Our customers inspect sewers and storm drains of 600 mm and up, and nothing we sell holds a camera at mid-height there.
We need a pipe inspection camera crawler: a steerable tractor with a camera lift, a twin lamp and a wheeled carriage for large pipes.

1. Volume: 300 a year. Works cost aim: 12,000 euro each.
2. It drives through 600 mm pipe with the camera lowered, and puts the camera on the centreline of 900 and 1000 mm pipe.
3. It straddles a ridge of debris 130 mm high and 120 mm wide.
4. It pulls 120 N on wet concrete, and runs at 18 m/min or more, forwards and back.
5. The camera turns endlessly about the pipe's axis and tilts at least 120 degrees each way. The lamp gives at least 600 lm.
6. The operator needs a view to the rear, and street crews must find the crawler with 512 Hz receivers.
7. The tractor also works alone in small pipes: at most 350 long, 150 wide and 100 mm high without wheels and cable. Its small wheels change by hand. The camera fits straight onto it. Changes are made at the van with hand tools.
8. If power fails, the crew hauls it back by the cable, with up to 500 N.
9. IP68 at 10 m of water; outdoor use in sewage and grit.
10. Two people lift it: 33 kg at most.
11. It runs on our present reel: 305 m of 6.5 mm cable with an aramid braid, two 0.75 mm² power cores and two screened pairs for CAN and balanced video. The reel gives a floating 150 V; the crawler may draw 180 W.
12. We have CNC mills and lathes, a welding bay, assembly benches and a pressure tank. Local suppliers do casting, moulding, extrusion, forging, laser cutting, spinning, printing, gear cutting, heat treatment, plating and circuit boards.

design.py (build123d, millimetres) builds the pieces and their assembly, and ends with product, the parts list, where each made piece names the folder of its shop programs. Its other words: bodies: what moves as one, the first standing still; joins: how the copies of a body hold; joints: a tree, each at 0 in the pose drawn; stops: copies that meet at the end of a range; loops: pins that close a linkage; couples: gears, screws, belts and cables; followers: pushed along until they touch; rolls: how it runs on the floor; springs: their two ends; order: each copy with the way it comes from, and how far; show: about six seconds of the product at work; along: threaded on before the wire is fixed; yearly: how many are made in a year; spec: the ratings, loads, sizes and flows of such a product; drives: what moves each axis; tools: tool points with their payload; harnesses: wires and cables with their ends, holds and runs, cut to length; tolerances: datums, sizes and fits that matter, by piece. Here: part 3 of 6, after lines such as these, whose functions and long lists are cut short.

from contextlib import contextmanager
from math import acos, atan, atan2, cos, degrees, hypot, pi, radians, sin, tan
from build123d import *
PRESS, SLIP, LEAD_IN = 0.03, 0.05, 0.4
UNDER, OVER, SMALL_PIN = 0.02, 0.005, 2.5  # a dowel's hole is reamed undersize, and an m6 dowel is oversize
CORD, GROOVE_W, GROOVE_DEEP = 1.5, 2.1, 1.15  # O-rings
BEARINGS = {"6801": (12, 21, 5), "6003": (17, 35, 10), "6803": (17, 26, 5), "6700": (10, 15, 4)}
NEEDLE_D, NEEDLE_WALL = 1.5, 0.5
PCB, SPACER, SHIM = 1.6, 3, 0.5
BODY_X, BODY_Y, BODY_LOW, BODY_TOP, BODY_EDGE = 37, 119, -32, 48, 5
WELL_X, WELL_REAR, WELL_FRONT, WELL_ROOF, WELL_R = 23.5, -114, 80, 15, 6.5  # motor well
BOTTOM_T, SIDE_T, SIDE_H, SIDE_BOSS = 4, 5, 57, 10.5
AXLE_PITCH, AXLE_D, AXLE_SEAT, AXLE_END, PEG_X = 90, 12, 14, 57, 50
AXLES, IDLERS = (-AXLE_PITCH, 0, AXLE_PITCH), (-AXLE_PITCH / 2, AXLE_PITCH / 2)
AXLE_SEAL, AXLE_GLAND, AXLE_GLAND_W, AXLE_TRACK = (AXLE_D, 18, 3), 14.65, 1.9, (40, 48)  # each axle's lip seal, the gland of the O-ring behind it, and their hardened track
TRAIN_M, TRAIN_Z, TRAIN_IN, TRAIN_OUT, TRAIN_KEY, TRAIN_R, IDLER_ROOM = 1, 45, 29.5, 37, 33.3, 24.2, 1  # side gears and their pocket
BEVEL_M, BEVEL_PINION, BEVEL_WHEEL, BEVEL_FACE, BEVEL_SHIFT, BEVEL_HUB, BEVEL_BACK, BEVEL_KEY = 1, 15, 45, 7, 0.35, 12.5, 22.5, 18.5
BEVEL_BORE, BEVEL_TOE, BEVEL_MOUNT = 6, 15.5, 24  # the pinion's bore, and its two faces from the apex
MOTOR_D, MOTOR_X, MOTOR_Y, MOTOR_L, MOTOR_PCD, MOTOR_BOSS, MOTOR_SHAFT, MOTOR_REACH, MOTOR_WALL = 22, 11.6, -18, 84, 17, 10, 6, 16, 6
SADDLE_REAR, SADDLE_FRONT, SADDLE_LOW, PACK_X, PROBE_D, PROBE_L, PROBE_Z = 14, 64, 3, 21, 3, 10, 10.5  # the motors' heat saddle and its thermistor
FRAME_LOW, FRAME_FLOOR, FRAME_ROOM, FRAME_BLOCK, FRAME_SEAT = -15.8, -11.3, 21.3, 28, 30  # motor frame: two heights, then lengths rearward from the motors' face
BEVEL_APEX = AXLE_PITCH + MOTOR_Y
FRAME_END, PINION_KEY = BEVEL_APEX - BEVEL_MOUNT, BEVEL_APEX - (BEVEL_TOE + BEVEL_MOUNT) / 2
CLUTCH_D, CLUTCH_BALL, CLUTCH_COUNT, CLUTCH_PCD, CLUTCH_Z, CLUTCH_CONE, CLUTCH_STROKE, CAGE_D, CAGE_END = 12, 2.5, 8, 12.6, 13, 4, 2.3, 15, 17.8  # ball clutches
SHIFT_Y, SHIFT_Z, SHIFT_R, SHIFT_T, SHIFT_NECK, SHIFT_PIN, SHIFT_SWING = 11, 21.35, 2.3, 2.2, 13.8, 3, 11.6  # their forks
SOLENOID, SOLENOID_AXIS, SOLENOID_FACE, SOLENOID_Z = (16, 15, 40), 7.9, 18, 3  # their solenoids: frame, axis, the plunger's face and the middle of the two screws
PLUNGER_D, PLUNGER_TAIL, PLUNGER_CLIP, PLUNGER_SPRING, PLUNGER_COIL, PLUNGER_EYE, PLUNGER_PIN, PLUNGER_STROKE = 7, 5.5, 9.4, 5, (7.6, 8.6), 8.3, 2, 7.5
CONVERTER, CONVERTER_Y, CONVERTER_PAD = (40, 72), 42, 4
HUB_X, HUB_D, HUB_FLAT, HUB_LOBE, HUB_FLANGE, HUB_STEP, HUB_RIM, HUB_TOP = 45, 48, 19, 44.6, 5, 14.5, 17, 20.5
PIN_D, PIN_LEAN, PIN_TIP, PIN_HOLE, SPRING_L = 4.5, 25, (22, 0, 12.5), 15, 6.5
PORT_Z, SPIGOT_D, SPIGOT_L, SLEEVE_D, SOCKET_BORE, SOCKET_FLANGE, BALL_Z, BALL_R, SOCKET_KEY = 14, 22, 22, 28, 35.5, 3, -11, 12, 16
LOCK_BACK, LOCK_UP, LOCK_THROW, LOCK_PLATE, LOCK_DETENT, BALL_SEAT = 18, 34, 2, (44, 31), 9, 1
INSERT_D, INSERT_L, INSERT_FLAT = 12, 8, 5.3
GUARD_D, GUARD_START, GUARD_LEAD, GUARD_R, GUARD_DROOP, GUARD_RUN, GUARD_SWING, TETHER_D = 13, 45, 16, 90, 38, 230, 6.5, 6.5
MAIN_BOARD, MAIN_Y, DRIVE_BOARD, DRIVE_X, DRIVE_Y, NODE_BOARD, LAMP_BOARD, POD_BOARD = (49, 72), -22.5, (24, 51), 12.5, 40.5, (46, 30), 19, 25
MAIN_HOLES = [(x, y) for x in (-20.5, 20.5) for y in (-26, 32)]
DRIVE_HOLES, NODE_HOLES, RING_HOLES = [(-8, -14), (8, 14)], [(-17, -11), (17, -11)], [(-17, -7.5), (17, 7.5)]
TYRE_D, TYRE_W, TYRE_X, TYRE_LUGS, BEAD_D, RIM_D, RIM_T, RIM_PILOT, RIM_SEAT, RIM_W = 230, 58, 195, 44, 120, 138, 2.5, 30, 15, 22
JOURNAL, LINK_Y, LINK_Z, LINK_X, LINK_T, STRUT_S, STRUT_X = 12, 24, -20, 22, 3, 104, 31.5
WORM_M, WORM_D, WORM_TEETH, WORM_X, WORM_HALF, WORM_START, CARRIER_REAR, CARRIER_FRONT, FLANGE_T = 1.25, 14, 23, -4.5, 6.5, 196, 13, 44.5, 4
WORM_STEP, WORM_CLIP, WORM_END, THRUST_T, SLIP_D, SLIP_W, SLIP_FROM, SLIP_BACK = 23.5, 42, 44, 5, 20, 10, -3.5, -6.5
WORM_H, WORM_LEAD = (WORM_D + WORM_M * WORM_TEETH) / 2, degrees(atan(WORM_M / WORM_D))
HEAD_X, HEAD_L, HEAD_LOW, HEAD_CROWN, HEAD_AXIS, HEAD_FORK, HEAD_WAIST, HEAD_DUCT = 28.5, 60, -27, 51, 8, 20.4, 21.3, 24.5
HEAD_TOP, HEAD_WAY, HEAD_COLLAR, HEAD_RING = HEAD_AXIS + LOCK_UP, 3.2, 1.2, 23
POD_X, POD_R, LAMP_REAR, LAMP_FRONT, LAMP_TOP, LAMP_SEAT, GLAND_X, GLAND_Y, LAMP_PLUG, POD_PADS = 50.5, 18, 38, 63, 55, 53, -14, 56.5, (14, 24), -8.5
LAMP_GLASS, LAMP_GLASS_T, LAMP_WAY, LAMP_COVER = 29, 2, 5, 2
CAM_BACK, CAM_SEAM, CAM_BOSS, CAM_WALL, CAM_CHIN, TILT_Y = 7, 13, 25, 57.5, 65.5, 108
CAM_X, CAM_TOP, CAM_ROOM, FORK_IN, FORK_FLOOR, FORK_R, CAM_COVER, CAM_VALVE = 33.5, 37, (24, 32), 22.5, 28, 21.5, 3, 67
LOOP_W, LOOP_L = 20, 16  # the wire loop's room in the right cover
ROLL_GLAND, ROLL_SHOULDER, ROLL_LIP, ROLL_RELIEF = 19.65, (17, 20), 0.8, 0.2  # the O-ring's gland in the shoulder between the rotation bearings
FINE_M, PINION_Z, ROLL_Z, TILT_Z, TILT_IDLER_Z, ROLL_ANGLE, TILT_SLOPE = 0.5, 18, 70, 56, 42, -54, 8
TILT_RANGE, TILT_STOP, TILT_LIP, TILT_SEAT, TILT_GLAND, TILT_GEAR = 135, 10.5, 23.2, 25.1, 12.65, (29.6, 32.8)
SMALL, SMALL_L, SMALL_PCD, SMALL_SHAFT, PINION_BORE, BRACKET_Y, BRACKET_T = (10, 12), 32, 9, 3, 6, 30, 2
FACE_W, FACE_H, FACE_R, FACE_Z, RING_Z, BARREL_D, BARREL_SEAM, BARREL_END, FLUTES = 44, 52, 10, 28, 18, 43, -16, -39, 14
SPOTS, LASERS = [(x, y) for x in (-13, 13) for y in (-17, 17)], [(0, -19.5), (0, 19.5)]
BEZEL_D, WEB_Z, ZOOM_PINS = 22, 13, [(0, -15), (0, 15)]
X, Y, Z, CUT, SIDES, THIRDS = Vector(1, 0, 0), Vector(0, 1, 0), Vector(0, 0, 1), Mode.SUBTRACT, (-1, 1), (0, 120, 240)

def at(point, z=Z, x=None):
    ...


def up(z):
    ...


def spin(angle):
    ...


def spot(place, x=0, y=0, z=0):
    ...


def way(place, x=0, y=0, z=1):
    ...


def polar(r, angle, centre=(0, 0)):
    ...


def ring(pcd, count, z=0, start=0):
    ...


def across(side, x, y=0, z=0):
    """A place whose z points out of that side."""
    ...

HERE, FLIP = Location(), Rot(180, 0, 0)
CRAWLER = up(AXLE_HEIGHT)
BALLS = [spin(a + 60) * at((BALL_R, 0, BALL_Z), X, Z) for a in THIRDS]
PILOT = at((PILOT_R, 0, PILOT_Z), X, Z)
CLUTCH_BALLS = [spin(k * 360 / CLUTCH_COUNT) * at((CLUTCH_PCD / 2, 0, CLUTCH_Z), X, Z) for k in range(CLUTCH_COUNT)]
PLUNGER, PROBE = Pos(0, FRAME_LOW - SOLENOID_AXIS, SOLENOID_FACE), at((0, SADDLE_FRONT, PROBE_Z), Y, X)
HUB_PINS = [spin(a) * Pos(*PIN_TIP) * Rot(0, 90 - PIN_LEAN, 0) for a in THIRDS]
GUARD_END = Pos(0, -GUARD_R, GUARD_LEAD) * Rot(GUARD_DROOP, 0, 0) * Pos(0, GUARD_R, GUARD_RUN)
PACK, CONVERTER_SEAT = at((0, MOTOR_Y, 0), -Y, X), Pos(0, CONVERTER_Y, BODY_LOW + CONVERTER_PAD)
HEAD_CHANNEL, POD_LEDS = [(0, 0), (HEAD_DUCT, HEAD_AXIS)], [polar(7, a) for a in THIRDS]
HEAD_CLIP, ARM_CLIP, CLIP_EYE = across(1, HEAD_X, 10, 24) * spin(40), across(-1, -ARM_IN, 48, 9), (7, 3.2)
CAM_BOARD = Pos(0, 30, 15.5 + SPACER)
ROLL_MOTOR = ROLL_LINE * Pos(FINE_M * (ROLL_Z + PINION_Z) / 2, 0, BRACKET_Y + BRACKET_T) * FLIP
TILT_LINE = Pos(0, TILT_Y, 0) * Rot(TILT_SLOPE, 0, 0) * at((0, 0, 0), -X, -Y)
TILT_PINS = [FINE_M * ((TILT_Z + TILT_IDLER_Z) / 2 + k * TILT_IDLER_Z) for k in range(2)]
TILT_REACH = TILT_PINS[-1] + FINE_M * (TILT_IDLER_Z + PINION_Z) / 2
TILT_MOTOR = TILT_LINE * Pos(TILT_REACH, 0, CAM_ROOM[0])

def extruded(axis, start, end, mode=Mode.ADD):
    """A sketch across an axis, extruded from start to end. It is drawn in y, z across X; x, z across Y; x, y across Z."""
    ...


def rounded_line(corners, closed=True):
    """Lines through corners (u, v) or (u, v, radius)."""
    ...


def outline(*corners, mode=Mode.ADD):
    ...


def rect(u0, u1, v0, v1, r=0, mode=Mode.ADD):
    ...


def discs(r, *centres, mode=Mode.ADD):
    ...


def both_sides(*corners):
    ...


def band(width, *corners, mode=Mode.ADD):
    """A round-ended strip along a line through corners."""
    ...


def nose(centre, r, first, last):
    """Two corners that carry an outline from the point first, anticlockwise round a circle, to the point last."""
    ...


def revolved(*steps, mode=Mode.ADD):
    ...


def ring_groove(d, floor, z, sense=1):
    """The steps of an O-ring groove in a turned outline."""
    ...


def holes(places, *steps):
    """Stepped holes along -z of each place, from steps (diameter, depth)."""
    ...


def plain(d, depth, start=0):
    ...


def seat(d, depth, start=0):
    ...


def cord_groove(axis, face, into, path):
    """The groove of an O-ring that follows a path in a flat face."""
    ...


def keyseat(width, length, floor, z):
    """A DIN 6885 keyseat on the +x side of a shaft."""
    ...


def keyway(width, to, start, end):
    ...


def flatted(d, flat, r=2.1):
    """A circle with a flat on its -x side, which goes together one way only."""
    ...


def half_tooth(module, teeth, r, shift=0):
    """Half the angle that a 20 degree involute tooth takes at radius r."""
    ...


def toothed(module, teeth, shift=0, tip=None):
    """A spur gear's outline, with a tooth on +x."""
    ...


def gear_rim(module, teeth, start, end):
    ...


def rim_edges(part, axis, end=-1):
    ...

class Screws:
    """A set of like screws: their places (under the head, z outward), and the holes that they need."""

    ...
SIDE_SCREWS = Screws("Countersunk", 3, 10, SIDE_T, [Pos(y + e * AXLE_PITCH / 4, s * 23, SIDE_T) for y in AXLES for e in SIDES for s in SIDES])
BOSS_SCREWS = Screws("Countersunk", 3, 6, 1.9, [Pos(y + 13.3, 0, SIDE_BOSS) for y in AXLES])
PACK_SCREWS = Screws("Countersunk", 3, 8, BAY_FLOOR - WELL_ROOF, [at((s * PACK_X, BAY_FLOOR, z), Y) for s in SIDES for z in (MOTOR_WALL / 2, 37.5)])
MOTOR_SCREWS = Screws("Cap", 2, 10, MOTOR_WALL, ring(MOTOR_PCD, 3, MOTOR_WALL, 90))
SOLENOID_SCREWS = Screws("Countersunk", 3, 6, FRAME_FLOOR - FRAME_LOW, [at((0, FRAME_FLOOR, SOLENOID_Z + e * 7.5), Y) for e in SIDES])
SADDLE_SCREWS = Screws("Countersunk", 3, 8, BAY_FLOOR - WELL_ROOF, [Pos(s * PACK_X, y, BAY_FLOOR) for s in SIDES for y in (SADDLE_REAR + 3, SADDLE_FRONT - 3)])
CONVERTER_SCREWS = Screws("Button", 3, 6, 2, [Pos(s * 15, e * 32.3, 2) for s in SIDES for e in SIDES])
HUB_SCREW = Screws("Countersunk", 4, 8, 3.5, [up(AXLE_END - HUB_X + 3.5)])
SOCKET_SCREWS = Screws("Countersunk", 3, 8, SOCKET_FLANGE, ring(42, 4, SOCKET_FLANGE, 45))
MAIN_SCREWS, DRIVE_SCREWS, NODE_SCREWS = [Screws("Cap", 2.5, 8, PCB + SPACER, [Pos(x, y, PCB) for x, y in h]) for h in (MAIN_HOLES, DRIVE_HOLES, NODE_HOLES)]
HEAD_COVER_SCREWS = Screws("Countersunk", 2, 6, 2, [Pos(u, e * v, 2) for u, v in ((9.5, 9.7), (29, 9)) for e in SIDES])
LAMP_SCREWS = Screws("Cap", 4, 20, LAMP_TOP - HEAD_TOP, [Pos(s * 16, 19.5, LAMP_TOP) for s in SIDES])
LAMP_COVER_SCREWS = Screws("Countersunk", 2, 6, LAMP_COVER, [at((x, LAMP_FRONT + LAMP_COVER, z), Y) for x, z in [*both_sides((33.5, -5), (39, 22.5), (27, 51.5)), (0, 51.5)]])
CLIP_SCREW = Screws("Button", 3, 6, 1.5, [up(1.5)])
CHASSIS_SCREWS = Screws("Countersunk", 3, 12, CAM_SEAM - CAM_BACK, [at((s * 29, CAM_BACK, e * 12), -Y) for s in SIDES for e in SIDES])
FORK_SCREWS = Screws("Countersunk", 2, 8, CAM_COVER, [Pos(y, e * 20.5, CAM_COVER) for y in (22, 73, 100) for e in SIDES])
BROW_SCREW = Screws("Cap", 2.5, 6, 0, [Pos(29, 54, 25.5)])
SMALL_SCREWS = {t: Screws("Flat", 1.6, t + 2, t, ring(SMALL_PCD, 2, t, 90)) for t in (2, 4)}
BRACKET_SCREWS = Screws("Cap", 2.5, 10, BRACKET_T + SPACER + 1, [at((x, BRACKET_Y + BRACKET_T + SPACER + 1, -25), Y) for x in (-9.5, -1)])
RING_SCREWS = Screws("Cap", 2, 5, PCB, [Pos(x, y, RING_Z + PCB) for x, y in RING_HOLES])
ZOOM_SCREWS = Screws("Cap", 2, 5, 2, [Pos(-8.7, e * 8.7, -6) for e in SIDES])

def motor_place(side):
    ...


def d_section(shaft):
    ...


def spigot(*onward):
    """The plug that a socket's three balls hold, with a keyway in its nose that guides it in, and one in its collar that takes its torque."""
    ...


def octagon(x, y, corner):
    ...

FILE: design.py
def make_head_pin():
    """Slides in up to its collar, on which the cover holds it."""
    with BuildPart() as pin:
        d, inner, end = JOURNAL - SLIP, 12.5, HEAD_X - SLIP
        revolved((6, inner, 0.8), (d, inner, 0.8), *ring_groove(d, 9.5, HEAD_RING), (d, HEAD_X - HEAD_COLLAR), (JOURNAL + 1.8, HEAD_X - HEAD_COLLAR), (JOURNAL + 1.8, end), (6, end))
        with extruded(Z, HEAD_X - HEAD_WAY, end, CUT):  # the slot lets the wires out, and the flat keeps it toward their channel
            rect(0, JOURNAL, -2.2, 2.2)
            rect(-JOURNAL, -JOURNAL / 2 - SLIP, -JOURNAL, JOURNAL)
    return pin.part


def make_head_cover():
    with BuildPart() as cover:
        with extruded(Z, 0, HEAD_COVER_SCREWS.grip):
            band(25, (0, 0), (hypot(*HEAD_CHANNEL[1]), 0))
        HEAD_COVER_SCREWS.clear()
    return cover.part


# ---- Twin lamp, on the lift head
def lamp_outline():
    inner, low, top, end = HEAD_X + 0.2, HEAD_AXIS - POD_R, HEAD_AXIS + POD_R, POD_X + POD_R
    outline(*both_sides((inner, HEAD_TOP), (inner, low, 1), (end, low, POD_R), (end, top, POD_R), (36, top, 4), (36, LAMP_TOP, 8)))


def lamp_channel():
    band(3.2, *both_sides((-POD_X, HEAD_AXIS), (-32.4, 14, 5), (-32.4, 46.5, 5)))


def gland_room():
    rect(GLAND_X - 6, GLAND_X + 6, 44, 50.5, 2.2)


def make_lamp_housing():
    with BuildPart() as housing:
        with extruded(Y, LAMP_REAR, LAMP_FRONT):
            lamp_outline()
        holes([at((s * POD_X, LAMP_REAR, HEAD_AXIS), -Y) for s in SIDES], *plain(2 * POD_R - 3, 0.8))  # leaves a rim on the back of each pod
        with extruded(Y, 13, LAMP_REAR):
            rect(-26, 26, HEAD_TOP, LAMP_TOP)
        with extruded(Y, LAMP_FRONT - LAMP_WAY, LAMP_FRONT, CUT):
            lamp_channel()
        with extruded(Y, GLAND_Y - 5, LAMP_FRONT, CUT):
            gland_room()
        depth = LAMP_FRONT - LAMP_SEAT
        holes([at((s * POD_X, LAMP_FRONT, HEAD_AXIS), Y) for s in SIDES], *plain(LAMP_GLASS + 0.1, LAMP_GLASS_T), *plain(POD_BOARD + 1, depth, LAMP_GLASS_T))
        holes([at((s * (POD_X + POD_PADS), LAMP_SEAT, HEAD_AXIS), Y) for s in SIDES], *plain(8, 2))  # room for the wires' ends
        holes([Pos(0, HEAD_L - LOCK_BACK, LAMP_TOP)], *plain(20.5, LAMP_TOP - HEAD_TOP))  # reaches the camera lock
        holes([Pos(GLAND_X, GLAND_Y, LAMP_TOP)], *plain(6, 5))
        LAMP_SCREWS.clear()
        LAMP_COVER_SCREWS.tap()
    return housing.part


def make_lamp_cover():
    with BuildPart() as cover:
        with extruded(Y, LAMP_FRONT, LAMP_FRONT + LAMP_COVER):
            lamp_outline()
            discs(13, (-POD_X, HEAD_AXIS), (POD_X, HEAD_AXIS), mode=CUT)
        LAMP_COVER_SCREWS.clear()
    return cover.part


def make_lamp_potting():
    """Fills the wire channel from one bonded window to the other, so that the cover has nothing to seal."""
    with BuildPart() as resin:
        with extruded(Y, LAMP_FRONT - LAMP_GLASS_T, LAMP_FRONT):
            lamp_channel()
            gland_room()
            discs(LAMP_GLASS / 2, (-POD_X, HEAD_AXIS), (POD_X, HEAD_AXIS), mode=CUT)
    return resin.part


# ---- Camera
def make_camera_shaft():
    with BuildPart() as shaft:
        spigot((20, 6), (20, 12, 0.5), (17, 12), (17, 30.4), (16.6, 31), (16.2, 31),  # the free flank of the circlip's groove leads the O-ring on
               (16.2, 32.1), (17, 32.1), (17, 33.5, 0.4), (10 + SLIP, 33.5), (10 + SLIP, 15), (8, 15))
        keyseat(2, 5, 7.3, 28)
    return shaft.part


def camera_section():
    outline(*octagon(CAM_X, CAM_TOP + 1, 13))
    for e in SIDES:
        discs(130, (0, e * (CAM_TOP - 130)), mode=Mode.INTERSECT)


def camera_room(grow=0):
    with BuildSketch() as room:
        RectangleRounded(2 * (CAM_ROOM[0] + grow), 2 * (CAM_ROOM[1] + grow), 6 + grow)
        rect(-12 - grow, 12 + grow, 0, CAM_ROOM[1] + 1.2 + grow, 6 + grow)  # headroom over the board's bus plug
    return room.sketch


def chassis_path(grow=0):
    with BuildSketch() as path:
        add(camera_room(1.4 + grow))
        fillet([v for v in path.vertices() if 7 < abs(v.X) < 12], 6 - grow)
    return path.sketch


def make_camera_chassis():
    with BuildPart() as chassis:
        with extruded(Y, CAM_BACK, CAM_SEAM):
            camera_section()
        chamfer(rim_edges(chassis, Y, 0), 1)
        with extruded(Y, CAM_SEAM, CAM_BOSS):  # bearing boss with the board's shelf
            outline((21, 15.5, 1), (-21, 15.5, 1), (-21, -8, 4), (-13, -18, 5), (-13, -29.5, 2), (3, -29.5, 2), (3, -16, 4.5), (21, -5, 4))
        with extruded(Y, CAM_BOSS, BRACKET_Y):
            rect(-13, 3, -29.5, -20.5, 2)
        cord_groove(Y, CAM_SEAM, -1, chassis_path)
        rear, front = ROLL_SHOULDER[0] - CAM_BACK, CAM_BOSS - ROLL_SHOULDER[1]
        lip = CAM_BOSS - ROLL_SHOULDER[0] - ROLL_RELIEF - ROLL_LIP
        for face, out, depth in ((CAM_BACK, -Y, rear), (CAM_BOSS, Y, front)):  # 6803 seats, relieved for the inner rings
            holes([at((0, face, 0), out)], *seat(26, depth), *plain(23, depth + ROLL_RELIEF, depth))
        holes([at((0, CAM_BOSS, 0), Y)], *seat(ROLL_GLAND, lip, front + ROLL_RELIEF), *plain(17.3, lip + 1, lip))  # its lip holds the O-ring against the fill pressure
        CHASSIS_SCREWS.clear()
        BRACKET_SCREWS.tap()
        NODE_SCREWS.tap(CAM_BOARD)
    return chassis.part


def fork_outline():
    low, top = (46, -CAM_TOP - 1), (46, CAM_TOP + 1)
    outline((CAM_SEAM, low[1]), low, *nose((TILT_Y, 0), FORK_R, low, top), top, (CAM_SEAM, top[1]))


def fork_pocket(grow=0):
    with BuildSketch() as pocket:
        for r, reach in ((15.3, 0), (11.5, TILT_PINS[0]), (11.5, TILT_PINS[1]), (8, TILT_REACH)):
            discs(r + grow, polar(-reach, TILT_SLOPE, (TILT_Y, 0)))
    return pocket.sketch


def fork_path(grow=0):
    with BuildSketch() as path:
        add(fork_pocket(2 + grow))
        discs(LOOP_W / 2 + 1 + grow, (TILT_Y - LOOP_L, 1))  # passes over the wire loop
        fillet([v for v in path.vertices() if v.X < TILT_Y], 6 - grow)
    return path.sketch


def make_camera_fork():
    with BuildPart() as fork:
        tip = TILT_Y + FORK_R + 10
        with extruded(Y, CAM_SEAM, tip):
            camera_section()
        with extruded(X, -CAM_X - 1, CAM_X + 1, Mode.INTERSECT):
            fork_outline()
        for wall, low in ((CAM_CHIN, -CAM_TOP), (CAM_WALL, -8)):
            with extruded(Z, low, CAM_TOP, CUT):
                rect(-FORK_IN, FORK_IN, wall, tip, 5.5)
        with extruded(Y, CAM_SEAM, CAM_WALL - 2.7, CUT):
            add(camera_room())
        holes([ROLL_MOTOR], *plain(16, SMALL_L + 0.3))
        for s in SIDES:
            with extruded(X, s * FORK_FLOOR, s * CAM_X, CUT):  # gears on the left, wires on the right
                add(fork_pocket())
            cord_groove(X, s * CAM_X, -s, fork_path)
        holes([across(s, FORK_FLOOR, TILT_Y) for s in SIDES], *seat(15, FORK_FLOOR - TILT_SEAT), *seat(TILT_GLAND, FORK_FLOOR - TILT_LIP, FORK_FLOOR - TILT_SEAT),
              *plain(10.3, 6, FORK_FLOOR - TILT_LIP))  # 6700 seats, each behind an O-ring that seals on the shaft
        with BuildSketch(Plane(TILT_LINE * up(FORK_FLOOR))) as track:
            SlotArc(Edge.make_three_point_arc(*[polar(TILT_STOP, k * (TILT_RANGE + 1)) for k in (-1, 0, 1)]), 3.4)
        extrude(track.sketch, amount=-1.8, mode=CUT)
        holes([TILT_LINE * Pos(u, 0, FORK_FLOOR) for u in TILT_PINS], *plain(3 - UNDER, 3.9))
        holes([TILT_MOTOR * FLIP], *plain(4 + SLIP, 4))
        holes([TILT_LINE * Pos(TILT_REACH, 0, -CAM_ROOM[0])], *plain(10, 4))
        SMALL_SCREWS[4].clear(TILT_MOTOR)
        CHASSIS_SCREWS.tap()
        holes(BROW_SCREW.places, *plain(5, 0, -8))
        BROW_SCREW.tap()
        FORK_SCREWS.tap(*[across(s, CAM_X) for s in SIDES])
    return fork.part


def fork_cover_outline():
    fork_outline()
    rect(0, 2 * TILT_Y, -24.8, 24.8, mode=Mode.INTERSECT)


def fork_cover(part):
    with extruded(Z, 0, CAM_COVER):
        fork_cover_outline()
    chamfer(rim_edges(part, Z), 1.2)
    with extruded(Z, CAM_COVER, CAM_COVER + 1.5):
        band(25, (TILT_Y - LOOP_L, 0), (TILT_Y, 0))
    chamfer(rim_edges(part, Z), 1)
    FORK_SCREWS.clear()


def make_gear_cover():
    with BuildPart() as cover:
        fork_cover(cover)
    return cover.part


def make_wire_cover():
    with BuildPart() as cover:
        fork_cover(cover)
        with extruded(Z, 0, 2.8, CUT):  # room for the wire loop
            band(LOOP_W, (TILT_Y - LOOP_L, 0), (TILT_Y, 0))
        with extruded(Z, -2, 0):  # boss for the fill valve's thread
            discs(4, (CAM_VALVE, 0))
        holes([Pos(CAM_VALVE, 0, CAM_COVER)], *plain(5, CAM_COVER + 2))
    return cover.part


def make_rotation_gear():
    with BuildPart() as gear:
        gear_rim(FINE_M, ROLL_Z, 0, 4)
        revolved((0, 4), (24, 4), (24, 5.5), (0, 5.5))
        holes([FLIP], *seat(17.02, 5.5))
        keyway(2, 9.5, 0, 5.5)
    return gear.part


def make_camera_pinion():
    with BuildPart() as gear:
        gear_rim(FINE_M, PINION_Z, 0, 4)
        holes([up(4)], *plain(PINION_BORE, 4))
    return gear.part


def make_pinion_hub():
    """Holds a camera pinion by a tolerance ring, which slips when the camera is turned by hand."""
    with BuildPart() as hub:
        d, floor = PINION_BORE - SLIP, PINION_BORE - 1
        revolved((0, 0), (d, 0), (d, 0.7), (floor, 0.7), (floor, 3.3), (d, 3.3), (d, 4), (0, 4))
        with extruded(Z, 0, 4, CUT):
            d_section(SMALL_SHAFT)
    return hub.part


def make_tilt_idler():
    with BuildPart() as gear:
        gear_rim(FINE_M, TILT_IDLER_Z, 0, 5)
        holes([up(5)], *plain(3 + SLIP, 5))
    return gear.part


def tilt_journal(bore, end):
    revolved((bore, 16.5), (8 + PRESS, 16.5, 0.4), (8 + PRESS, FACE_W / 2), (10, FACE_W / 2, 0.3), (10, TILT_SEAT + 4), (11.4, TILT_SEAT + 4), (11.4, end), (bore, end))


def make_tilt_gear_shaft():
    with BuildPart() as shaft:
        tilt_journal(0, TILT_GEAR[0])
        gear_rim(FINE_M, TILT_Z, *TILT_GEAR)
        holes([Pos(TILT_STOP, 0, TILT_GEAR[1])], *plain(3 - UNDER, 4))
    return shaft.part


def make_hollow_tilt_shaft():
    with BuildPart() as shaft:
        tilt_journal(5.5, TILT_SEAT + 4.8)
        holes([up(TILT_SEAT + 4.8)], (8.5, 0), (5.5, 1.5))
    return shaft.part


def make_motor_bracket():
    with BuildPart() as bracket:
        motor = ROLL_MOTOR.position
        with extruded(Y, BRACKET_Y, BRACKET_Y + BRACKET_T):
            rect(-13, motor.X + 2, -29.5, -20.5, 2)
            discs(8.2, (motor.X, motor.Z))
            discs(2 + SLIP / 2, (motor.X, motor.Z), mode=CUT)
        SMALL_SCREWS[2].clear(ROLL_MOTOR)
        BRACKET_SCREWS.clear()
    return bracket.part


def make_slip_ring_driver():
    with BuildPart() as driver:
        with extruded(Y, BRACKET_Y + BRACKET_T + SPACER, BRACKET_Y + BRACKET_T + SPACER + 1):
            outline((-13, -29.5, 2), (4, -29.5, 2), *nose((0, 0), 5, (4, -29.5), (-13, -22)), (-13, -22, 2))
            Circle(2.6, mode=CUT)
        BRACKET_SCREWS.clear()
    return driver.part

def make_camera_head():
    with BuildPart() as head:
        revolved((39.6, BARREL_SEAM), (BARREL_D, BARREL_SEAM), (BARREL_D, -10), (61, RING_Z - 2), (61, FACE_Z), (BEZEL_D, FACE_Z), (BEZEL_D, -6), (38.4, -6), (38.4, -8), (38, -8),
                 (38, -13.5), (39, -13.5), (39, BARREL_SEAM + 0.9))  # M38 x 1 behind the O-ring's lead-in, and M22 x 1 for the bezel
        with extruded(Z, BARREL_SEAM, FACE_Z, Mode.INTERSECT):
            RectangleRounded(FACE_W, FACE_H, FACE_R)
        for wall, floor in ((2, RING_Z), (1, FACE_Z - 3)):
            with extruded(Z, floor, FACE_Z, CUT):
                RectangleRounded(FACE_W - 2 * wall, FACE_H - 2 * wall, FACE_R - wall)
        holes([across(s, FACE_W / 2) for s in SIDES], *plain(8, 8))
        with extruded(Z, -6, WEB_Z, CUT):  # room for the wires, and their window to the light board
            SlotOverall(32, 24)
        with extruded(Z, WEB_Z, RING_Z, CUT):
            band(4.6, (14.2, -4), (14.2, 4))
        holes([Pos(x, y, -6) * FLIP for x, y in ZOOM_PINS], *plain(SMALL_PIN - UNDER, 4))  # two dowels centre and clock the zoom carrier
        holes([Pos(x, y, RING_Z) for x, y in LASERS], *plain(5.5, 2))  # room for the lasers' pins
        RING_SCREWS.tap()
    return head.part


def make_camera_barrel():
    with BuildPart() as barrel:
        shoulder = BARREL_SEAM - 0.2  # stays clear, so that the barrel's end clamps the zoom carrier
        revolved((0, BARREL_END), (BARREL_D, BARREL_END, 4), (BARREL_D, shoulder), (36.5, shoulder), (36.5, -13.7), (38, -13.7), (38, -8, 0.6), (33, -8),
                 (33, BARREL_END + 3), (0, BARREL_END + 3))  # M38 x 1
        with extruded(Z, BARREL_END, BARREL_SEAM - 4, CUT):
            with PolarLocations(BARREL_D / 2 + 1.7, FLUTES):
                Circle(3.2)
    return barrel.part


def make_zoom_carrier():
    with BuildPart() as carrier:
        with extruded(Z, -8, -6):
            Circle(18.3)
            Circle(9.1, mode=CUT)
            discs((SMALL_PIN + SLIP) / 2, *ZOOM_PINS, mode=CUT)
            rect(11.2, 25, -5, 5, 1, CUT)  # way for the wires
        ZOOM_SCREWS.clear()
    return carrier.part


def make_light_cover():
    with BuildPart() as cover:
        with extruded(Z, FACE_Z - 3, FACE_Z):
            RectangleRounded(FACE_W - 2.3, FACE_H - 2.3, FACE_R - 1.15)
            Circle(13.1, mode=CUT)
    return cover.part


def make_window_bezel():
    """Screws into the head, and its flange holds the light cover against the fill pressure."""
    with BuildPart() as bezel:
        revolved((18.8, WEB_Z), (BEZEL_D, WEB_Z, 0.6), (BEZEL_D, RING_Z + 1), (20.6, RING_Z + 1), (20.6, FACE_Z - 3), (26, FACE_Z - 3, 0.3), (26, FACE_Z), (28.5, FACE_Z),
                 (28.5, FACE_Z + 1.5, 0.6), (22.1, FACE_Z + 1.5, 0.5), (22.1, FACE_Z - 1.5), (18.8, FACE_Z - 1.5))  # M22 x 1
    return bezel.part


# ---- Circuit boards
def board(size, r, fixings, d=2.7):
    with BuildPart() as laminate:
        with extruded(Z, 0, PCB):
            RectangleRounded(*size, r)
            discs(d / 2, *fixings, mode=CUT)
    return laminate.part


def make_main_board():
    return board(MAIN_BOARD, 5, MAIN_HOLES)


def make_drive_board():
    return board(DRIVE_BOARD, 1, DRIVE_HOLES)


def make_node_board():
    return board(NODE_BOARD, 1, NODE_HOLES)


def make_light_board():
    with BuildPart() as laminate:
        add(board((FACE_W - 4.6, FACE_H - 4.6), FACE_R - 2, RING_HOLES, 2.2))
        holes([up(PCB)], *plain(BEZEL_D + 0.4, PCB))
    return laminate.part


def make_lamp_board():
    return sleeve(0, LAMP_BOARD, PCB)


def make_pod_board():
    return sleeve(0, POD_BOARD, PCB)


# ---- Bought parts
def sleeve(bore, d, length, edge=0):
    with BuildPart() as part:
        broken = (edge,) if edge else ()
        revolved((bore, 0), (d, 0, *broken), (d, length, *broken), (bore, length))
    return part.part


def make_dowel(d, length):
    return sleeve(0, d + OVER, length, 0.3)


def key_socket(across_flats, top, depth):
    with extruded(Z, top - depth, top, CUT):
        RegularPolygon(across_flats / 2, 6, major_radius=False)


def make_screw(kind, d, length):
    with BuildPart() as screw:
        shank, key = ((0, -length), (d, -length, 0.12 * d)), {1.6: 0.9, 2: 1.3, 2.5: 1.5, 3: 2, 4: 2.5, 5: 3, 6: 4, 8: 5}[d]
        if kind == "Cap":
            revolved(*shank, (d, 0), (Screws.CAP_HEAD[d], 0), (Screws.CAP_HEAD[d], d, 0.1 * d), (0, d))
            key_socket({2: 1.5, 2.5: 2, 3: 2.5, 8: 6}.get(d, d - 1), d, 0.55 * d)
        elif kind == "Button":
            revolved(*shank, (d, 0), (1.9 * d, 0), (1.9 * d, 0.08 * d), (1.72 * d, 0.22 * d), (1.3 * d, 0.43 * d), (0.8 * d, 0.55 * d), (0, 0.55 * d))
            key_socket(key, 0.55 * d, 0.33 * d)
        else:
            revolved(*shank, (d, -0.62 * d), (2.24 * d, 0), (0, 0))
            key_socket(key, 0, 0.44 * d)
    return screw.part


def make_set_screw():
    with BuildPart() as screw:
        revolved((0, -16), (5, -16, 0.75), (5, 0), (0, 0))
        key_socket(2.5, 0, 3)
    return screw.part


def make_link_screw():
    with BuildPart() as screw:
        revolved((0, -8), (4, -8, 0.4), (4, -2), (3, -2), (3, 0), (5 - SLIP, 0), (5 - SLIP, 10), (9, 10), (9, 14, 0.4), (0, 14))
        key_socket(2.5, 14, 2)
    return screw.part


def make_thumb_screw():
    with BuildPart() as screw:
        revolved((0, -40), (6, -40, 0.6), (6, 0), (10, 0), (10, 8), (15, 8), (15, 19, 1.5), (0, 19))
    return screw.part


def make_lock_nut():
    with BuildPart() as nut:
        with extruded(Z, 0, 4.7):
            RegularPolygon(4, 6, major_radius=False)
        revolved((0, 4.7), (7.5, 4.7), (7.5, 6.2, 0.6), (0, 6.2))
        holes([up(6.2)], *plain(5, 6.2))
    return nut.part


def make_bearing_ring(size, inner):
    bore, d, width = BEARINGS[size]
    race = bore + 0.32 * (d - bore)
    with BuildPart() as part:
        if inner:
            revolved((bore, 0, 0.2), (race, 0), (race, width), (bore, width, 0.2))
        else:
            revolved((race + 0.4, 0), (d, 0, 0.3), (d, width, 0.3), (race + 0.4, width))
    return part.part


def make_lip_seal(shaft, d, width):
    with BuildPart() as seal:
        revolved((shaft + 1, width), (d, width, 0.2), (d, 0, 0.2), (d - 1.6, 0), (d - 1.6, width - 1), (shaft + 2.6, width - 1), (shaft + 2, 0.3), (shaft + 1, 0.3), (shaft, 0.9))
    return seal.part


def make_flanged_bush(bore, d, flange):
    with BuildPart() as bush:
        revolved((bore, -3), (d, -3, 0.3), (d, 0), (flange, 0), (flange, 1), (bore, 1))
    return bush.part


def make_slip_ring():
    with BuildPart() as capsule:
        revolved((0, 0), (10, 0), (10, 18), (5.2, 18), (5.2, 10), (0, 10))
    return capsule.part


def make_o_ring(bore):
    with BuildPart() as seal:
        Torus((bore + CORD) / 2, CORD / 2)
    return seal.part


def make_laid_o_ring(path):
    line = path().faces()[0].outer_wire()
    with BuildPart() as seal:
        with BuildSketch(Plane(line @ 0, z_dir=line % 0)):
            Circle(CORD / 2)
        sweep(path=line)
    return seal.part


def make_key(width, length, square=False):
    with BuildPart() as key:
        with extruded(X, 0, width):
            Rectangle(width, length) if square else SlotOverall(length, width, rotation=90)
    return key.part


def make_circlip(groove, thick, back, lug):
    with BuildPart() as clip:
        with extruded(Z, 0, thick):
            discs(groove / 2 + 0.8 * back, (0.2 * back, 0))
            rect(-groove / 2 - lug, -groove / 3, -3.5, 3.5)
            Circle(groove / 2 + lug - 0.1, mode=Mode.INTERSECT)
            Circle(groove / 2, mode=CUT)
            rect(-groove - lug, 0, -0.6, 0.6, mode=CUT)
            discs(0.6, *[(-(groove + lug) / 2 + 0.3, s * 2) for s in SIDES], mode=CUT)
    return clip.part


def make_tolerance_ring(bore, d, width, waves, strip):
    low, high = bore / 2, d / 2
    line = [(r, (k + share) * 360 / waves) for k in range(waves) for r, share in ((low, 0.1), (high - strip, 0.4), (high - strip, 0.6), (low, 0.9))]
    with BuildPart() as part:
        with extruded(Z, 0, width):
            outline(*[polar(r + strip, a) for r, a in line], *[polar(r, a) for r, a in reversed(line)])
    return part.part


def make_needle_cup(bore, width):
    outside = bore / 2 + NEEDLE_D + NEEDLE_WALL
    with BuildPart() as cup:
        Cylinder(outside, width)
        fillet(cup.edges().filter_by(GeomType.CIRCLE), 0.8 * NEEDLE_WALL)  # drawn and rolled over
        Cylinder(outside - NEEDLE_WALL, width - 2 * NEEDLE_WALL, mode=Mode.SUBTRACT)
        Cylinder(bore / 2 + 0.2 * NEEDLE_D, width, mode=Mode.SUBTRACT)  # the lips keep the cage in
    return Pos(0, 0, width / 2) * cup.part


def make_needles(bore, width, count):
    middle, room = (bore + NEEDLE_D) / 2, width - 2 * NEEDLE_WALL
    with BuildPart() as needles:
        Cylinder(middle + 0.25 * NEEDLE_D, room - 0.2)  # the cage
        Cylinder(middle - 0.2 * NEEDLE_D, room, mode=Mode.SUBTRACT)
        with PolarLocations(middle, count):
            Cylinder(NEEDLE_D / 2 - 0.01, room - 0.4 * NEEDLE_D - 0.6)
    return Pos(0, 0, width / 2) * needles.part


def make_race(bore, d, start, end):
    with BuildPart() as part:
        revolved((bore, start), (d, start), (d, end), (bore, end))
    return part.part


def make_contact_insert(d=INSERT_D, flat=INSERT_FLAT, length=INSERT_L):
    with BuildPart() as insert:
        with extruded(Z, 0, length):
            add(flatted(d, flat))
    return insert.part


def make_detent():
    with BuildPart() as detent:
        revolved((0, -5), (4, -5, 0.3), (4, 0), (3.05, 0), (3.05, -4), (0, -4))
    return detent.part


def make_worm_wheel():
    """Its throat wraps the worm, so that the teeth bear along a line."""
    with BuildPart() as wheel:
        r, pitch, sections = WORM_D / 2, WORM_M * WORM_TEETH / 2, []
        for z in (-5, -3.5, -2, 0, 2, 3.5, 5):
            tip = min(16, WORM_H - ((r - WORM_M) ** 2 - z ** 2) ** 0.5)
            teeth = toothed(WORM_M, WORM_TEETH, (hypot(r, z) - r) / WORM_M, tip)
            sections.append(up(z) * spin(degrees(z * tan(radians(WORM_LEAD)) / pitch)) * teeth.outer_wire())
        add(Solid.make_loft(sections, True))
        revolved((0, 5), (25, 5), (25, 10.8, 0.5), (0, 10.8))
        holes([up(-5) * FLIP], *seat(SLIP_D, 20))
    return wheel.part


def make_e_clip():
    with BuildPart() as clip:
        with extruded(Z, 0, 0.7):
            Circle(4.5)
            Circle(2, mode=CUT)
            rect(-5, 0, -1.7, 1.7, mode=CUT)
    return clip.part


def bevel_teeth(teeth, mate, shift, *blank):
    """A straight bevel gear whose cone has its apex at the origin and opens toward +z; blank goes on from the heel to the toe."""
    cone, virtual = atan2(teeth, mate), teeth * hypot(teeth, mate) / mate
    length = BEVEL_M * hypot(teeth, mate) / 2
    toe = 1 - BEVEL_FACE / length
    point = lambda h, y=0: Vector(length * sin(cone) + h * cos(cone), y, length * cos(cone) - h * sin(cone))
    root = point((shift - 1.25) * BEVEL_M)
    revolved((2 * root.X * (toe - 0.01), root.Z * (toe - 0.01)), (2.02 * root.X, 1.01 * root.Z), *blank)
    flank = []
    for h in (-1.5, -0.6, 0, 0.5, 1):
        r = BEVEL_M * (virtual / 2 + shift + h)
        angle = half_tooth(BEVEL_M, virtual, r, shift) - 0.03 / r
        flank.append((r * cos(angle) - BEVEL_M * virtual / 2, r * sin(angle)))
    heel = [point(h, y) for h, y in flank] + [point(h, -y) for h, y in reversed(flank)]
    with PolarLocations(0, teeth):
        add(Solid.make_loft([Wire.make_polygon([p * k for p in heel]) for k in (1, toe)], True))


def make_bevel_wheel():
    with BuildPart() as gear:
        hub, back, bore = BEVEL_HUB - MOTOR_X, BEVEL_BACK - MOTOR_X, AXLE_D + 0.02
        bevel_teeth(BEVEL_WHEEL, BEVEL_PINION, -BEVEL_SHIFT, (40, back), (bore, back), (bore, hub), (20, hub), (20, 6.2))
        keyway(4, 7.8, hub, back)
    return gear.part


def make_bevel_pinion():
    with BuildPart() as gear:
        bevel_teeth(BEVEL_PINION, BEVEL_WHEEL, BEVEL_SHIFT, (14.5, 23.2), (14.5, BEVEL_MOUNT), (BEVEL_BORE, BEVEL_MOUNT), (BEVEL_BORE, BEVEL_TOE), (8.6, BEVEL_TOE))
        keyway(2, 4, BEVEL_TOE, BEVEL_MOUNT)
    return gear.part


def make_gear_motor(d, length, shaft, boss, fixings):
    with BuildPart() as motor:
        seam = -0.45 * length
        revolved((0, -length), (d, -length, 0.5), (d, seam - 0.3), (d - 0.6, seam), (d, seam + 0.3), (d, 0, 0.2), (boss, 0), (boss, 1.5), (shaft + SLIP, 1.5), (shaft + SLIP, -8), (0, -8))
        holes(fixings, *plain(2, 5))
    return motor.part


def make_camera_motor():
    with BuildPart() as motor:
        for start, end in ((0, -12.5), (-28.5, -29.5)):  # gearbox and encoder board
            with extruded(Z, start, end):
                RectangleRounded(*SMALL, 1)
        with extruded(Z, -12.5, -27.5):
            Circle(SMALL[1] / 2)
            Rectangle(SMALL[0], 2 * SMALL[1], mode=Mode.INTERSECT)
        revolved((0, -SMALL_L), (7.6, -SMALL_L), (7.6, -1), (4, -1), (4, 0.8), (0, 0.8))
        holes([up(0.8)], *plain(SMALL_SHAFT + SLIP, 8.8))
        holes(ring(SMALL_PCD, 2, 0, 90), *plain(1.6, 3))
    return motor.part


def make_motor_shaft(d, length):
    with BuildPart() as shaft:
        revolved((0, -8), (d, -8), (d, length, 0.2), (0, length))
        with extruded(Z, 2, length, CUT):
            rect(d / 2 - 0.5, d, -d, d)
    return shaft.part


def make_solenoid():
    with BuildPart() as solenoid:
        width, height, length = SOLENOID
        with extruded(Z, SOLENOID_FACE - length, SOLENOID_FACE):
            rect(-width / 2, width / 2, FRAME_LOW - height, FRAME_LOW)
        holes([PLUNGER], *plain(PLUNGER_D + 0.1, 0.7 * length))
        holes(SOLENOID_SCREWS.places, *plain(3, SOLENOID_SCREWS.length + 1))
    return solenoid.part


def make_solenoid_plunger():
    with BuildPart() as plunger:
        core, clip, end = -0.7 * SOLENOID[2], PLUNGER_SPRING + 0.6, PLUNGER_EYE + 2.7
        revolved((0, core), (PLUNGER_D, core, 0.5), (PLUNGER_D, PLUNGER_SPRING), (PLUNGER_CLIP, PLUNGER_SPRING), (PLUNGER_CLIP, clip), (PLUNGER_TAIL, clip), (PLUNGER_TAIL, end, 0.3), (0, end))
        holes([across(1, PLUNGER_TAIL, 0, PLUNGER_EYE)], *plain(PLUNGER_PIN, 2 * PLUNGER_TAIL))
    return plunger.part


def make_converter():
    with BuildPart() as converter:
        with extruded(Z, 0, CONVERTER_SCREWS.grip):
            RectangleRounded(*CONVERTER, 3)
        with extruded(Z, 0, 13):
            RectangleRounded(CONVERTER[0], CONVERTER[1] - 14, 1)
        CONVERTER_SCREWS.clear()
    return converter.part


def make_tyre():
    r, half = TYRE_D / 2, TYRE_W / 2
    with BuildPart() as tyre:
        with BuildSketch(Plane.XZ):
            side = [(BEAD_D / 2 - 1.5, RIM_SEAT - 1, 5), (RIM_D / 2, RIM_W), (r - 34, half + 1.2, 20), (r - 4, half - 3, 8)]
            outline(*side, (r + 1.1, 0, 60), *[(c[0], -c[1], *c[2:]) for c in reversed(side)])  # its bead is 2.5% under the rim's seat
            for z in (-14, 0, 14):
                rect(r - 5.5, r + 1, z - 0.9, z + 0.9, mode=CUT)
        revolve(axis=Axis.Z)
        step = 2 * pi * r / TYRE_LUGS
        with BuildPart(mode=Mode.PRIVATE) as tread:
            for s in SIDES:
                with extruded(Y, s * step / 4 - 2.6, s * step / 4 + 2.6):  # between the shoulder lugs
                    outline((r + 2, s * 14.5), (r - 5, s * 14.5), (r - 9, s * (half - 7)), (r - 22, s * half), (r + 2, s * half))
            with extruded(X, r - 4.5, r + 2):  # zigzag between the crown blocks
                zigzag = [(-step / 4, -13.6), (step / 8, -6), (-step / 8, 6), (step / 4, 13.6)]
                outline(*[(y - 1, z) for y, z in zigzag], *[(y + 1, z) for y, z in reversed(zigzag)])
        with PolarLocations(0, TYRE_LUGS, 180 / TYRE_LUGS):
            add(tread.part, mode=CUT)
    return tyre.part


def make_bend_guard():
    with BuildPart() as guard:
        corner, end = GUARD_LEAD + GUARD_R * tan(radians(GUARD_DROOP / 2)), GUARD_END.position
        with BuildSketch():
            Circle(GUARD_D / 2)
            Circle(3.5, mode=CUT)
        sweep(path=Plane.YZ * rounded_line([(0, 0), (0, corner, GUARD_R), (end.Y, end.Z)], False))
        holes([FLIP, GUARD_END], *plain(9.1, 15.2))  # stretched over the spigots
    return guard.part


def strut_eye():
    with extruded(X, -2.3, 2.3):
        Circle(4.5)
        Circle(2.5, mode=CUT)


def make_strut_tube():
    with BuildPart() as tube:
        revolved((0, -3.5), (4, -3.5), (4, -7), (10, -7, 1), (10, -72, 1), (3 + SLIP, -72), (3 + SLIP, -10), (0, -10))
        strut_eye()
    return tube.part


def make_strut_rod():
    with BuildPart() as rod:
        revolved((0, 3.5), (3, 3.5), (3, 70), (0, 70))
        strut_eye()
    return rod.part


def make_fill_valve():
    with BuildPart() as valve:
        revolved((0, -5), (5, -5, 0.4), (5, 0), (18, 0), (18, 1.5, 0.6), (0, 1.5))
        holes(ring(11, 2, 1.5), *plain(2, 1))
    return valve.part


def make_zoom_module():
    with BuildPart() as module:
        with extruded(Z, -29, -8):
            RectangleRounded(22, 22, 1)
        revolved((0, -8), (18, -8), (18, 24, 0.5), (15, 24), (14, 23), (0, 23.8))
        holes(ZOOM_SCREWS.on(up(-2)), *plain(2, 5))
    return module.part


def make_thermal_pad():
    with BuildPart() as pad:
        with extruded(Z, 0, SPACER + 0.5):  # the board squeezes it to the spacers' height
            Rectangle(20, 20)
    return pad.part


def make_led_lens():
    with BuildPart() as lens:
        revolved((5.6, 0), (7, 0), (9, 4.2), (9, 5), (0, 5), (0, 3), (5.6, 3))
    return lens.part


def make_cable_gland():
    with BuildPart() as gland:
        revolved((3.6, -4), (6, -4), (6, 0), (7.6, 0), (7.6, 7, 1.5), (3.6, 7))
        with extruded(Z, 0, 3):
            RegularPolygon(4, 6, major_radius=False)
            Circle(1.8, mode=CUT)
    return gland.part


def make_lamp_socket():
    with BuildPart() as socket:
        revolved((0, -5), (8, -5), (8, 0), (11, 0), (11, 2), (8, 2), (8, 7), (0, 7))
    return socket.part


def make_lamp_plug():
    with BuildPart() as plug:
        revolved((8, 2.5), (11, 2.5), (11, 8), (9, 8), (9, 17, 1.5), (0, 17), (0, 7), (8, 7))
        with extruded(X, 0, 16):
            discs(3.2, (0, 12.5))
    return plug.part


def make_cable_clip():
    with BuildPart() as clip:
        with extruded(X, -3, 3):
            rect(-3.5, 7, 0, 1.5)
            discs(3, CLIP_EYE)
            discs(1.8, CLIP_EYE, mode=CUT)
        CLIP_SCREW.clear()
    return clip.part


def make_wire_clip():
    with BuildPart() as clip:
        with extruded(Z, 0, 1), Locations((0, CLIP_EYE[0])):
            RectangleRounded(12, 12, 1)
        with extruded(X, -3, 3):
            discs(2.6, CLIP_EYE)
            discs(1.3, CLIP_EYE, mode=CUT)
    return clip.part


# ---- Assembly: each copy with its place, its body, its joins and its step
# Every screw and stud goes in with medium thread lock, which no join names
PLACES, BODIES, STEPS = {}, {"frame": []}, [[]]
JOINS, JOINTS, STOPS, COUPLES, FOLLOWERS, LOOPS, SPRINGS, DRIVES, TYRES = [[] for _ in range(9)]
HAND, END = {-1: "left", 1: "right"}, {-1: "rear", 0: "middle", 1: "front"}


def copy(piece, place, body="frame", **joins):
    PLACES.setdefault(piece, []).append(place)
    name = f"{piece}-{len(PLACES[piece])}"
    BODIES.setdefault(body, []).append(name)
    JOINS.extend([name, other, how] for how, other in joins.items())
    return name


def step(names, side=None, travel=100, **words):
    STEPS[-1].append({"put": names, **({"from": side, "travel": travel} if side is not None else {}), **words})


def fit(piece, place, body="frame", side=1, travel=100, **joins):
    """Fits one copy from a side: a vector, 1 or -1 along its own z, or 0 for the first of a group."""
    name = copy(piece, place, body, **joins)
    step([name], side if isinstance(side, Vector) else way(place) * side if side else None, travel)
    return name


@contextmanager
def group(name, side=None, **words):
    STEPS.append([])
    yield
    steps = STEPS.pop()
    STEPS[-1].append({"group": name, "steps": steps})
    step(["@" + name], side, **words)


def screw_in(screws, frame, body="frame"):
    places = screws.on(frame)
    step([copy(screws.name, place, body) for place in places], way(places[0]))


def bearing(size, place, side, inner, outer):
    """inner, outer: the ring's body, and the copy that it is pressed on or into, if any."""
    step([copy(f"Bearing {size} {which} ring", place, body, **({"press": seat[0]} if seat else {})) for which, (body, *seat) in (("inner", inner), ("outer", outer))], way(place) * side)


def o_ring(bore, place, body="frame", side=1):
    fit(f"O-ring {bore}", place, body, side)


def pour(piece, place, body, *wetted):
    name = copy(piece, place, body)
    JOINS.extend([name, other, "glue"] for other in wetted)
    step([name], in_place="poured")


def coming(piece):
    return f"{piece}-{len(PLACES.get(piece, [])) + 1}"


def hinge(name, on, place, axis=X, **words):
    JOINTS.append({"name": name, "type": "hinge", "on": on, "moves": name, "at": place.position, "axis": axis, **words})


def slide(name, on, place, axis, travel):
    JOINTS.append({"name": name, "type": "slide", "on": on, "moves": name, "at": place.position, "axis": axis, "range": [0, travel]})


def stop(joint, value, *between):
    STOPS.append({"joint": joint, "at": value, "between": between})


def mesh(follows, drive, ratio, *between):
    COUPLES.append({"follows": follows, "drive": drive, "ratio": ratio, "between": between})


def gear_train(gears):
    """Spur gears (joint, copy, teeth), each in mesh with the next."""
    for (drive, driver, teeth), (follows, follower, mate) in zip(gears, gears[1:]):
        mesh(follows, drive, -teeth / mate, follower, driver)


IN_GROOVE = CORD / 2 - GROOVE_DEEP  # an O-ring's middle, from the face that has its groove


def seal_round(screws, frame, body="frame"):
    for place in screws.on(frame):
        o_ring(6, place * up(IN_GROOVE - screws.grip), body)


def build_side(s):
    """Three axles and two idlers behind a side cover."""
    gears, side = {}, CRAWLER * across(s, 0)
    for e, y in zip(END, AXLES):
        frame, body, shaft = side * Pos(y, 0), f"{HAND[s]} {END[e]} axle", "Drive axle" if e < 0 else "Axle"
        hinge(body, "frame", frame * up(TRAIN_OUT))
        bearing("6801", frame * up(TRAIN_IN - 5), 1, (body,), ("frame", "Body-1"))
        with group(body, X * s):
            name = fit(shaft, frame, body, 0)
            fit("Key 4x6", frame * Pos(4.5, 0, TRAIN_KEY), body, Y)
            gears[y] = body, fit("Axle gear", frame * up(TRAIN_IN + 0.8), body, press=name)
        if e < 0:
            step([copy("Bevel spacer", frame * up(BEVEL_BACK), body)], path=[X * (-s * 15), Z * -70])
            step([copy("Key 4x8", frame * Pos(3.5, 0, BEVEL_KEY), body)], path=[Y * 4, Z * -70])
            step([copy("Bevel wheel", frame * up(MOTOR_X), body)], path=[X * (-s * 13), Z * -70])
            step([copy("Circlip 12", frame * up(BEVEL_HUB - 1), body)], path=[X * (-s * 3), Z * -70])
    for e, y in zip(SIDES, IDLERS):
        frame, body = side * Pos(y, 0, TRAIN_IN + 0.2), f"{HAND[s]} {END[e]} body idler"
        hinge(body, "frame", frame * up(4))
        fit("Dowel 8x16", frame * up(-5.4), press="Body-1")
        with group(body, X * s):
            gears[y] = body, fit("Body idler", frame, body, 0)
            fit("Bronze bush 8x8", frame, body, press=gears[y][1])
    gear_train([(*gears[y], TRAIN_Z) for y in sorted(gears)])
    fit("Side O-ring", side * up(BODY_X + IN_GROOVE))
    with group(f"{HAND[s]} side cover", X * s):
        cover = fit("Side cover", side * up(BODY_X), side=0)
        for y in AXLES:
            o_ring(AXLE_D, side * Pos(y, 0, TRAIN_OUT + 5 + AXLE_GLAND_W / 2), side=-1)
            bearing("6801", side * Pos(y, 0, TRAIN_OUT), -1, (gears[y][0],), ("frame", cover))
            fit("Axle seal", side * Pos(y, 0, BODY_X + SIDE_BOSS) * FLIP, side=-1, press=cover)  # its lip faces the grit, with grease between it and the O-ring
        screw_in(BOSS_SCREWS, side * up(BODY_X))
    screw_in(SIDE_SCREWS, side * up(BODY_X))


def build_hub(s, e, shaft):
    body, frame = f"{HAND[s]} {END[e]} axle", CRAWLER * across(s, HUB_X, e * AXLE_PITCH)
    fit("Dowel 3x16", frame * at((5.8, 0, PEG_X - HUB_X), -X), body, travel=20, press=shaft)
    adapter = fit("Hub adapter", frame, body)
    o_ring(46, frame * up(2.8), body)
    screw_in(HUB_SCREW, frame, body)
    for pin in HUB_PINS:
        fit("Hub spring", frame * pin * up(-9 - SPRING_L), body)
        fit("Hub pin", frame * pin, body)
    fit("Release cap", frame, body)
    fit("Ring cover", frame, body, press=adapter)


def build_drive(s, wheel):
    """A motor, its ball clutch and its bevel pinion. The solenoid holds the sleeve over the balls; without power its spring draws the sleeve off them, even under load, and the crawler can be hauled back."""
    pack = CRAWLER * PACK
    frame, mount = pack * Pos(s * MOTOR_X, 0), pack * motor_place(s)
    turned, plunger = frame * spin(90 + 90 * s), frame * PLUNGER
    motor_body, pinion_body, sleeve_body, fork_body, plunger_body = [f"{HAND[s]} {name}" for name in ("motor", "pinion", "clutch sleeve", "clutch fork", "plunger")]
    step([copy("Solenoid", frame), core := copy("Solenoid plunger", plunger, plunger_body), spring := copy("Solenoid spring", plunger)], -Z)
    screw_in(SOLENOID_SCREWS, frame)
    unit = [copy("Drive motor", mount, glue="Motor saddle-1"), copy("Drive motor shaft", turned, motor_body)]  # heat-conducting silicone adhesive
    step(unit, Y)
    step([copy(MOTOR_SCREWS.name, place) for place in MOTOR_SCREWS.on(mount)], path=[Y * -10.5, Z * 40])  # the key reaches them through the bearings' bore
    hub = fit("Clutch hub", turned, motor_body, glue=unit[1])
    with group(pinion_body, -Y):
        shaft = fit("Pinion shaft", turned, pinion_body, 0)
        balls = [fit("Clutch ball", turned * ball, pinion_body) for ball in CLUTCH_BALLS]
        collar = fit("Clutch sleeve", turned, sleeve_body)
        fit("Circlip 12", frame * up(FRAME_SEAT - 1), pinion_body)
        bearing("6801", frame * up(FRAME_SEAT), 1, (pinion_body, shaft), ("frame", "Motor frame-1"))
        fit("Bearing spacer", frame * up(FRAME_SEAT + 5))
        bearing("6801", frame * up(FRAME_END - 5), 1, (pinion_body, shaft), ("frame", "Motor frame-1"))
        fit("Key 2x8", turned * Pos(1.8, 0, PINION_KEY), pinion_body, way(turned, *X))
        pinion = fit("Bevel pinion", turned * up(BEVEL_APEX) * FLIP, pinion_body, -1, glue=shaft)  # retaining compound
    fork = fit("Clutch fork", frame, fork_body, -Z)
    fit("Spring pin", plunger * across(s, -9, 0, PLUNGER_EYE), plunger_body, press=core)
    hinge(motor_body, "frame", frame, Y)
    hinge(pinion_body, "frame", frame * up(FRAME_END - 5), Y)
    hinge(fork_body, "frame", frame * Pos(0, SHIFT_Y, SHIFT_Z), -X, range=[0, SHIFT_SWING])
    stop(fork_body, SHIFT_SWING, fork, "Motor frame-1")
    slide(plunger_body, "frame", plunger * up(-7), -Y, PLUNGER_STROKE)
    slide(sleeve_body, pinion_body, frame * up(SHIFT_Z), -Y, CLUTCH_STROKE)
    LOOPS.append({"between": [fork_body, plunger_body], "type": "slot", "at": spot(plunger, z=PLUNGER_EYE), "axis": X, "along": Z})
    SPRINGS.append({"copy": spring, "from": ["frame", plunger.position], "to": [plunger_body, spot(plunger, z=PLUNGER_SPRING)]})
    FOLLOWERS.append({"joint": sleeve_body, "between": [collar, fork], "pushed": True})
    mesh(pinion_body, f"{HAND[s]} rear axle", -s * BEVEL_WHEEL / BEVEL_PINION, pinion, wheel)
    mesh(motor_body, pinion_body, 1, hub, balls[0])
    DRIVES.append({"joint": f"{HAND[s]} rear wheel", "by": unit, "rated": 10.4, "peak": 14.5, "speed": 180, "brake": False})  # both wheels of the side share this torque


def build_motor_pack():
    with group("motor pack", path=[Y * 8, Z * -70]):
        fit("Motor frame", CRAWLER * PACK, side=0)
        for k, s in enumerate(SIDES, 1):
            build_drive(s, f"Bevel wheel-{k}")
        fit("Fork pin", CRAWLER * PACK * across(1, 0.25 - WELL_X, SHIFT_Y, SHIFT_Z), glue="Motor frame-1")
        fit("Motor saddle", CRAWLER)  # heat-sink paste on its top
        fit("Thermistor", CRAWLER * PROBE * up(-PROBE_L), glue="Motor saddle-1")
    screw_in(PACK_SCREWS, CRAWLER * PACK)
    screw_in(SADDLE_SCREWS, CRAWLER)


def build_socket(port, body, name):
    """A ball-lock socket; gives what moves aside when it is unlocked."""
    with group(f"{name} socket", way(port)):
        sleeve = fit("Socket sleeve", port, body, 0)
        o_ring(33, port * up(-2.3), body, -1)
        o_ring(20, port * up(-SPIGOT_L - INSERT_L - GROOVE_DEEP / 2), body, -1)
        for key in (Pos(-SOCKET_KEY, 0), PILOT):
            fit("Dowel 3x6", port * key, body, press=sleeve)
        fit("Contact socket", port * up(-SPIGOT_L - INSERT_L), body, -1, glue=sleeve)
        aside = {fit("Lock ball", port * ball, body): way(port * ball) * 1.1 for ball in BALLS}
        aside[fit("Lock ring", port, f"{name} lock ring", -1)] = Y * (-2 * LOCK_THROW)
    screw_in(SOCKET_SCREWS, port, body)
    return aside
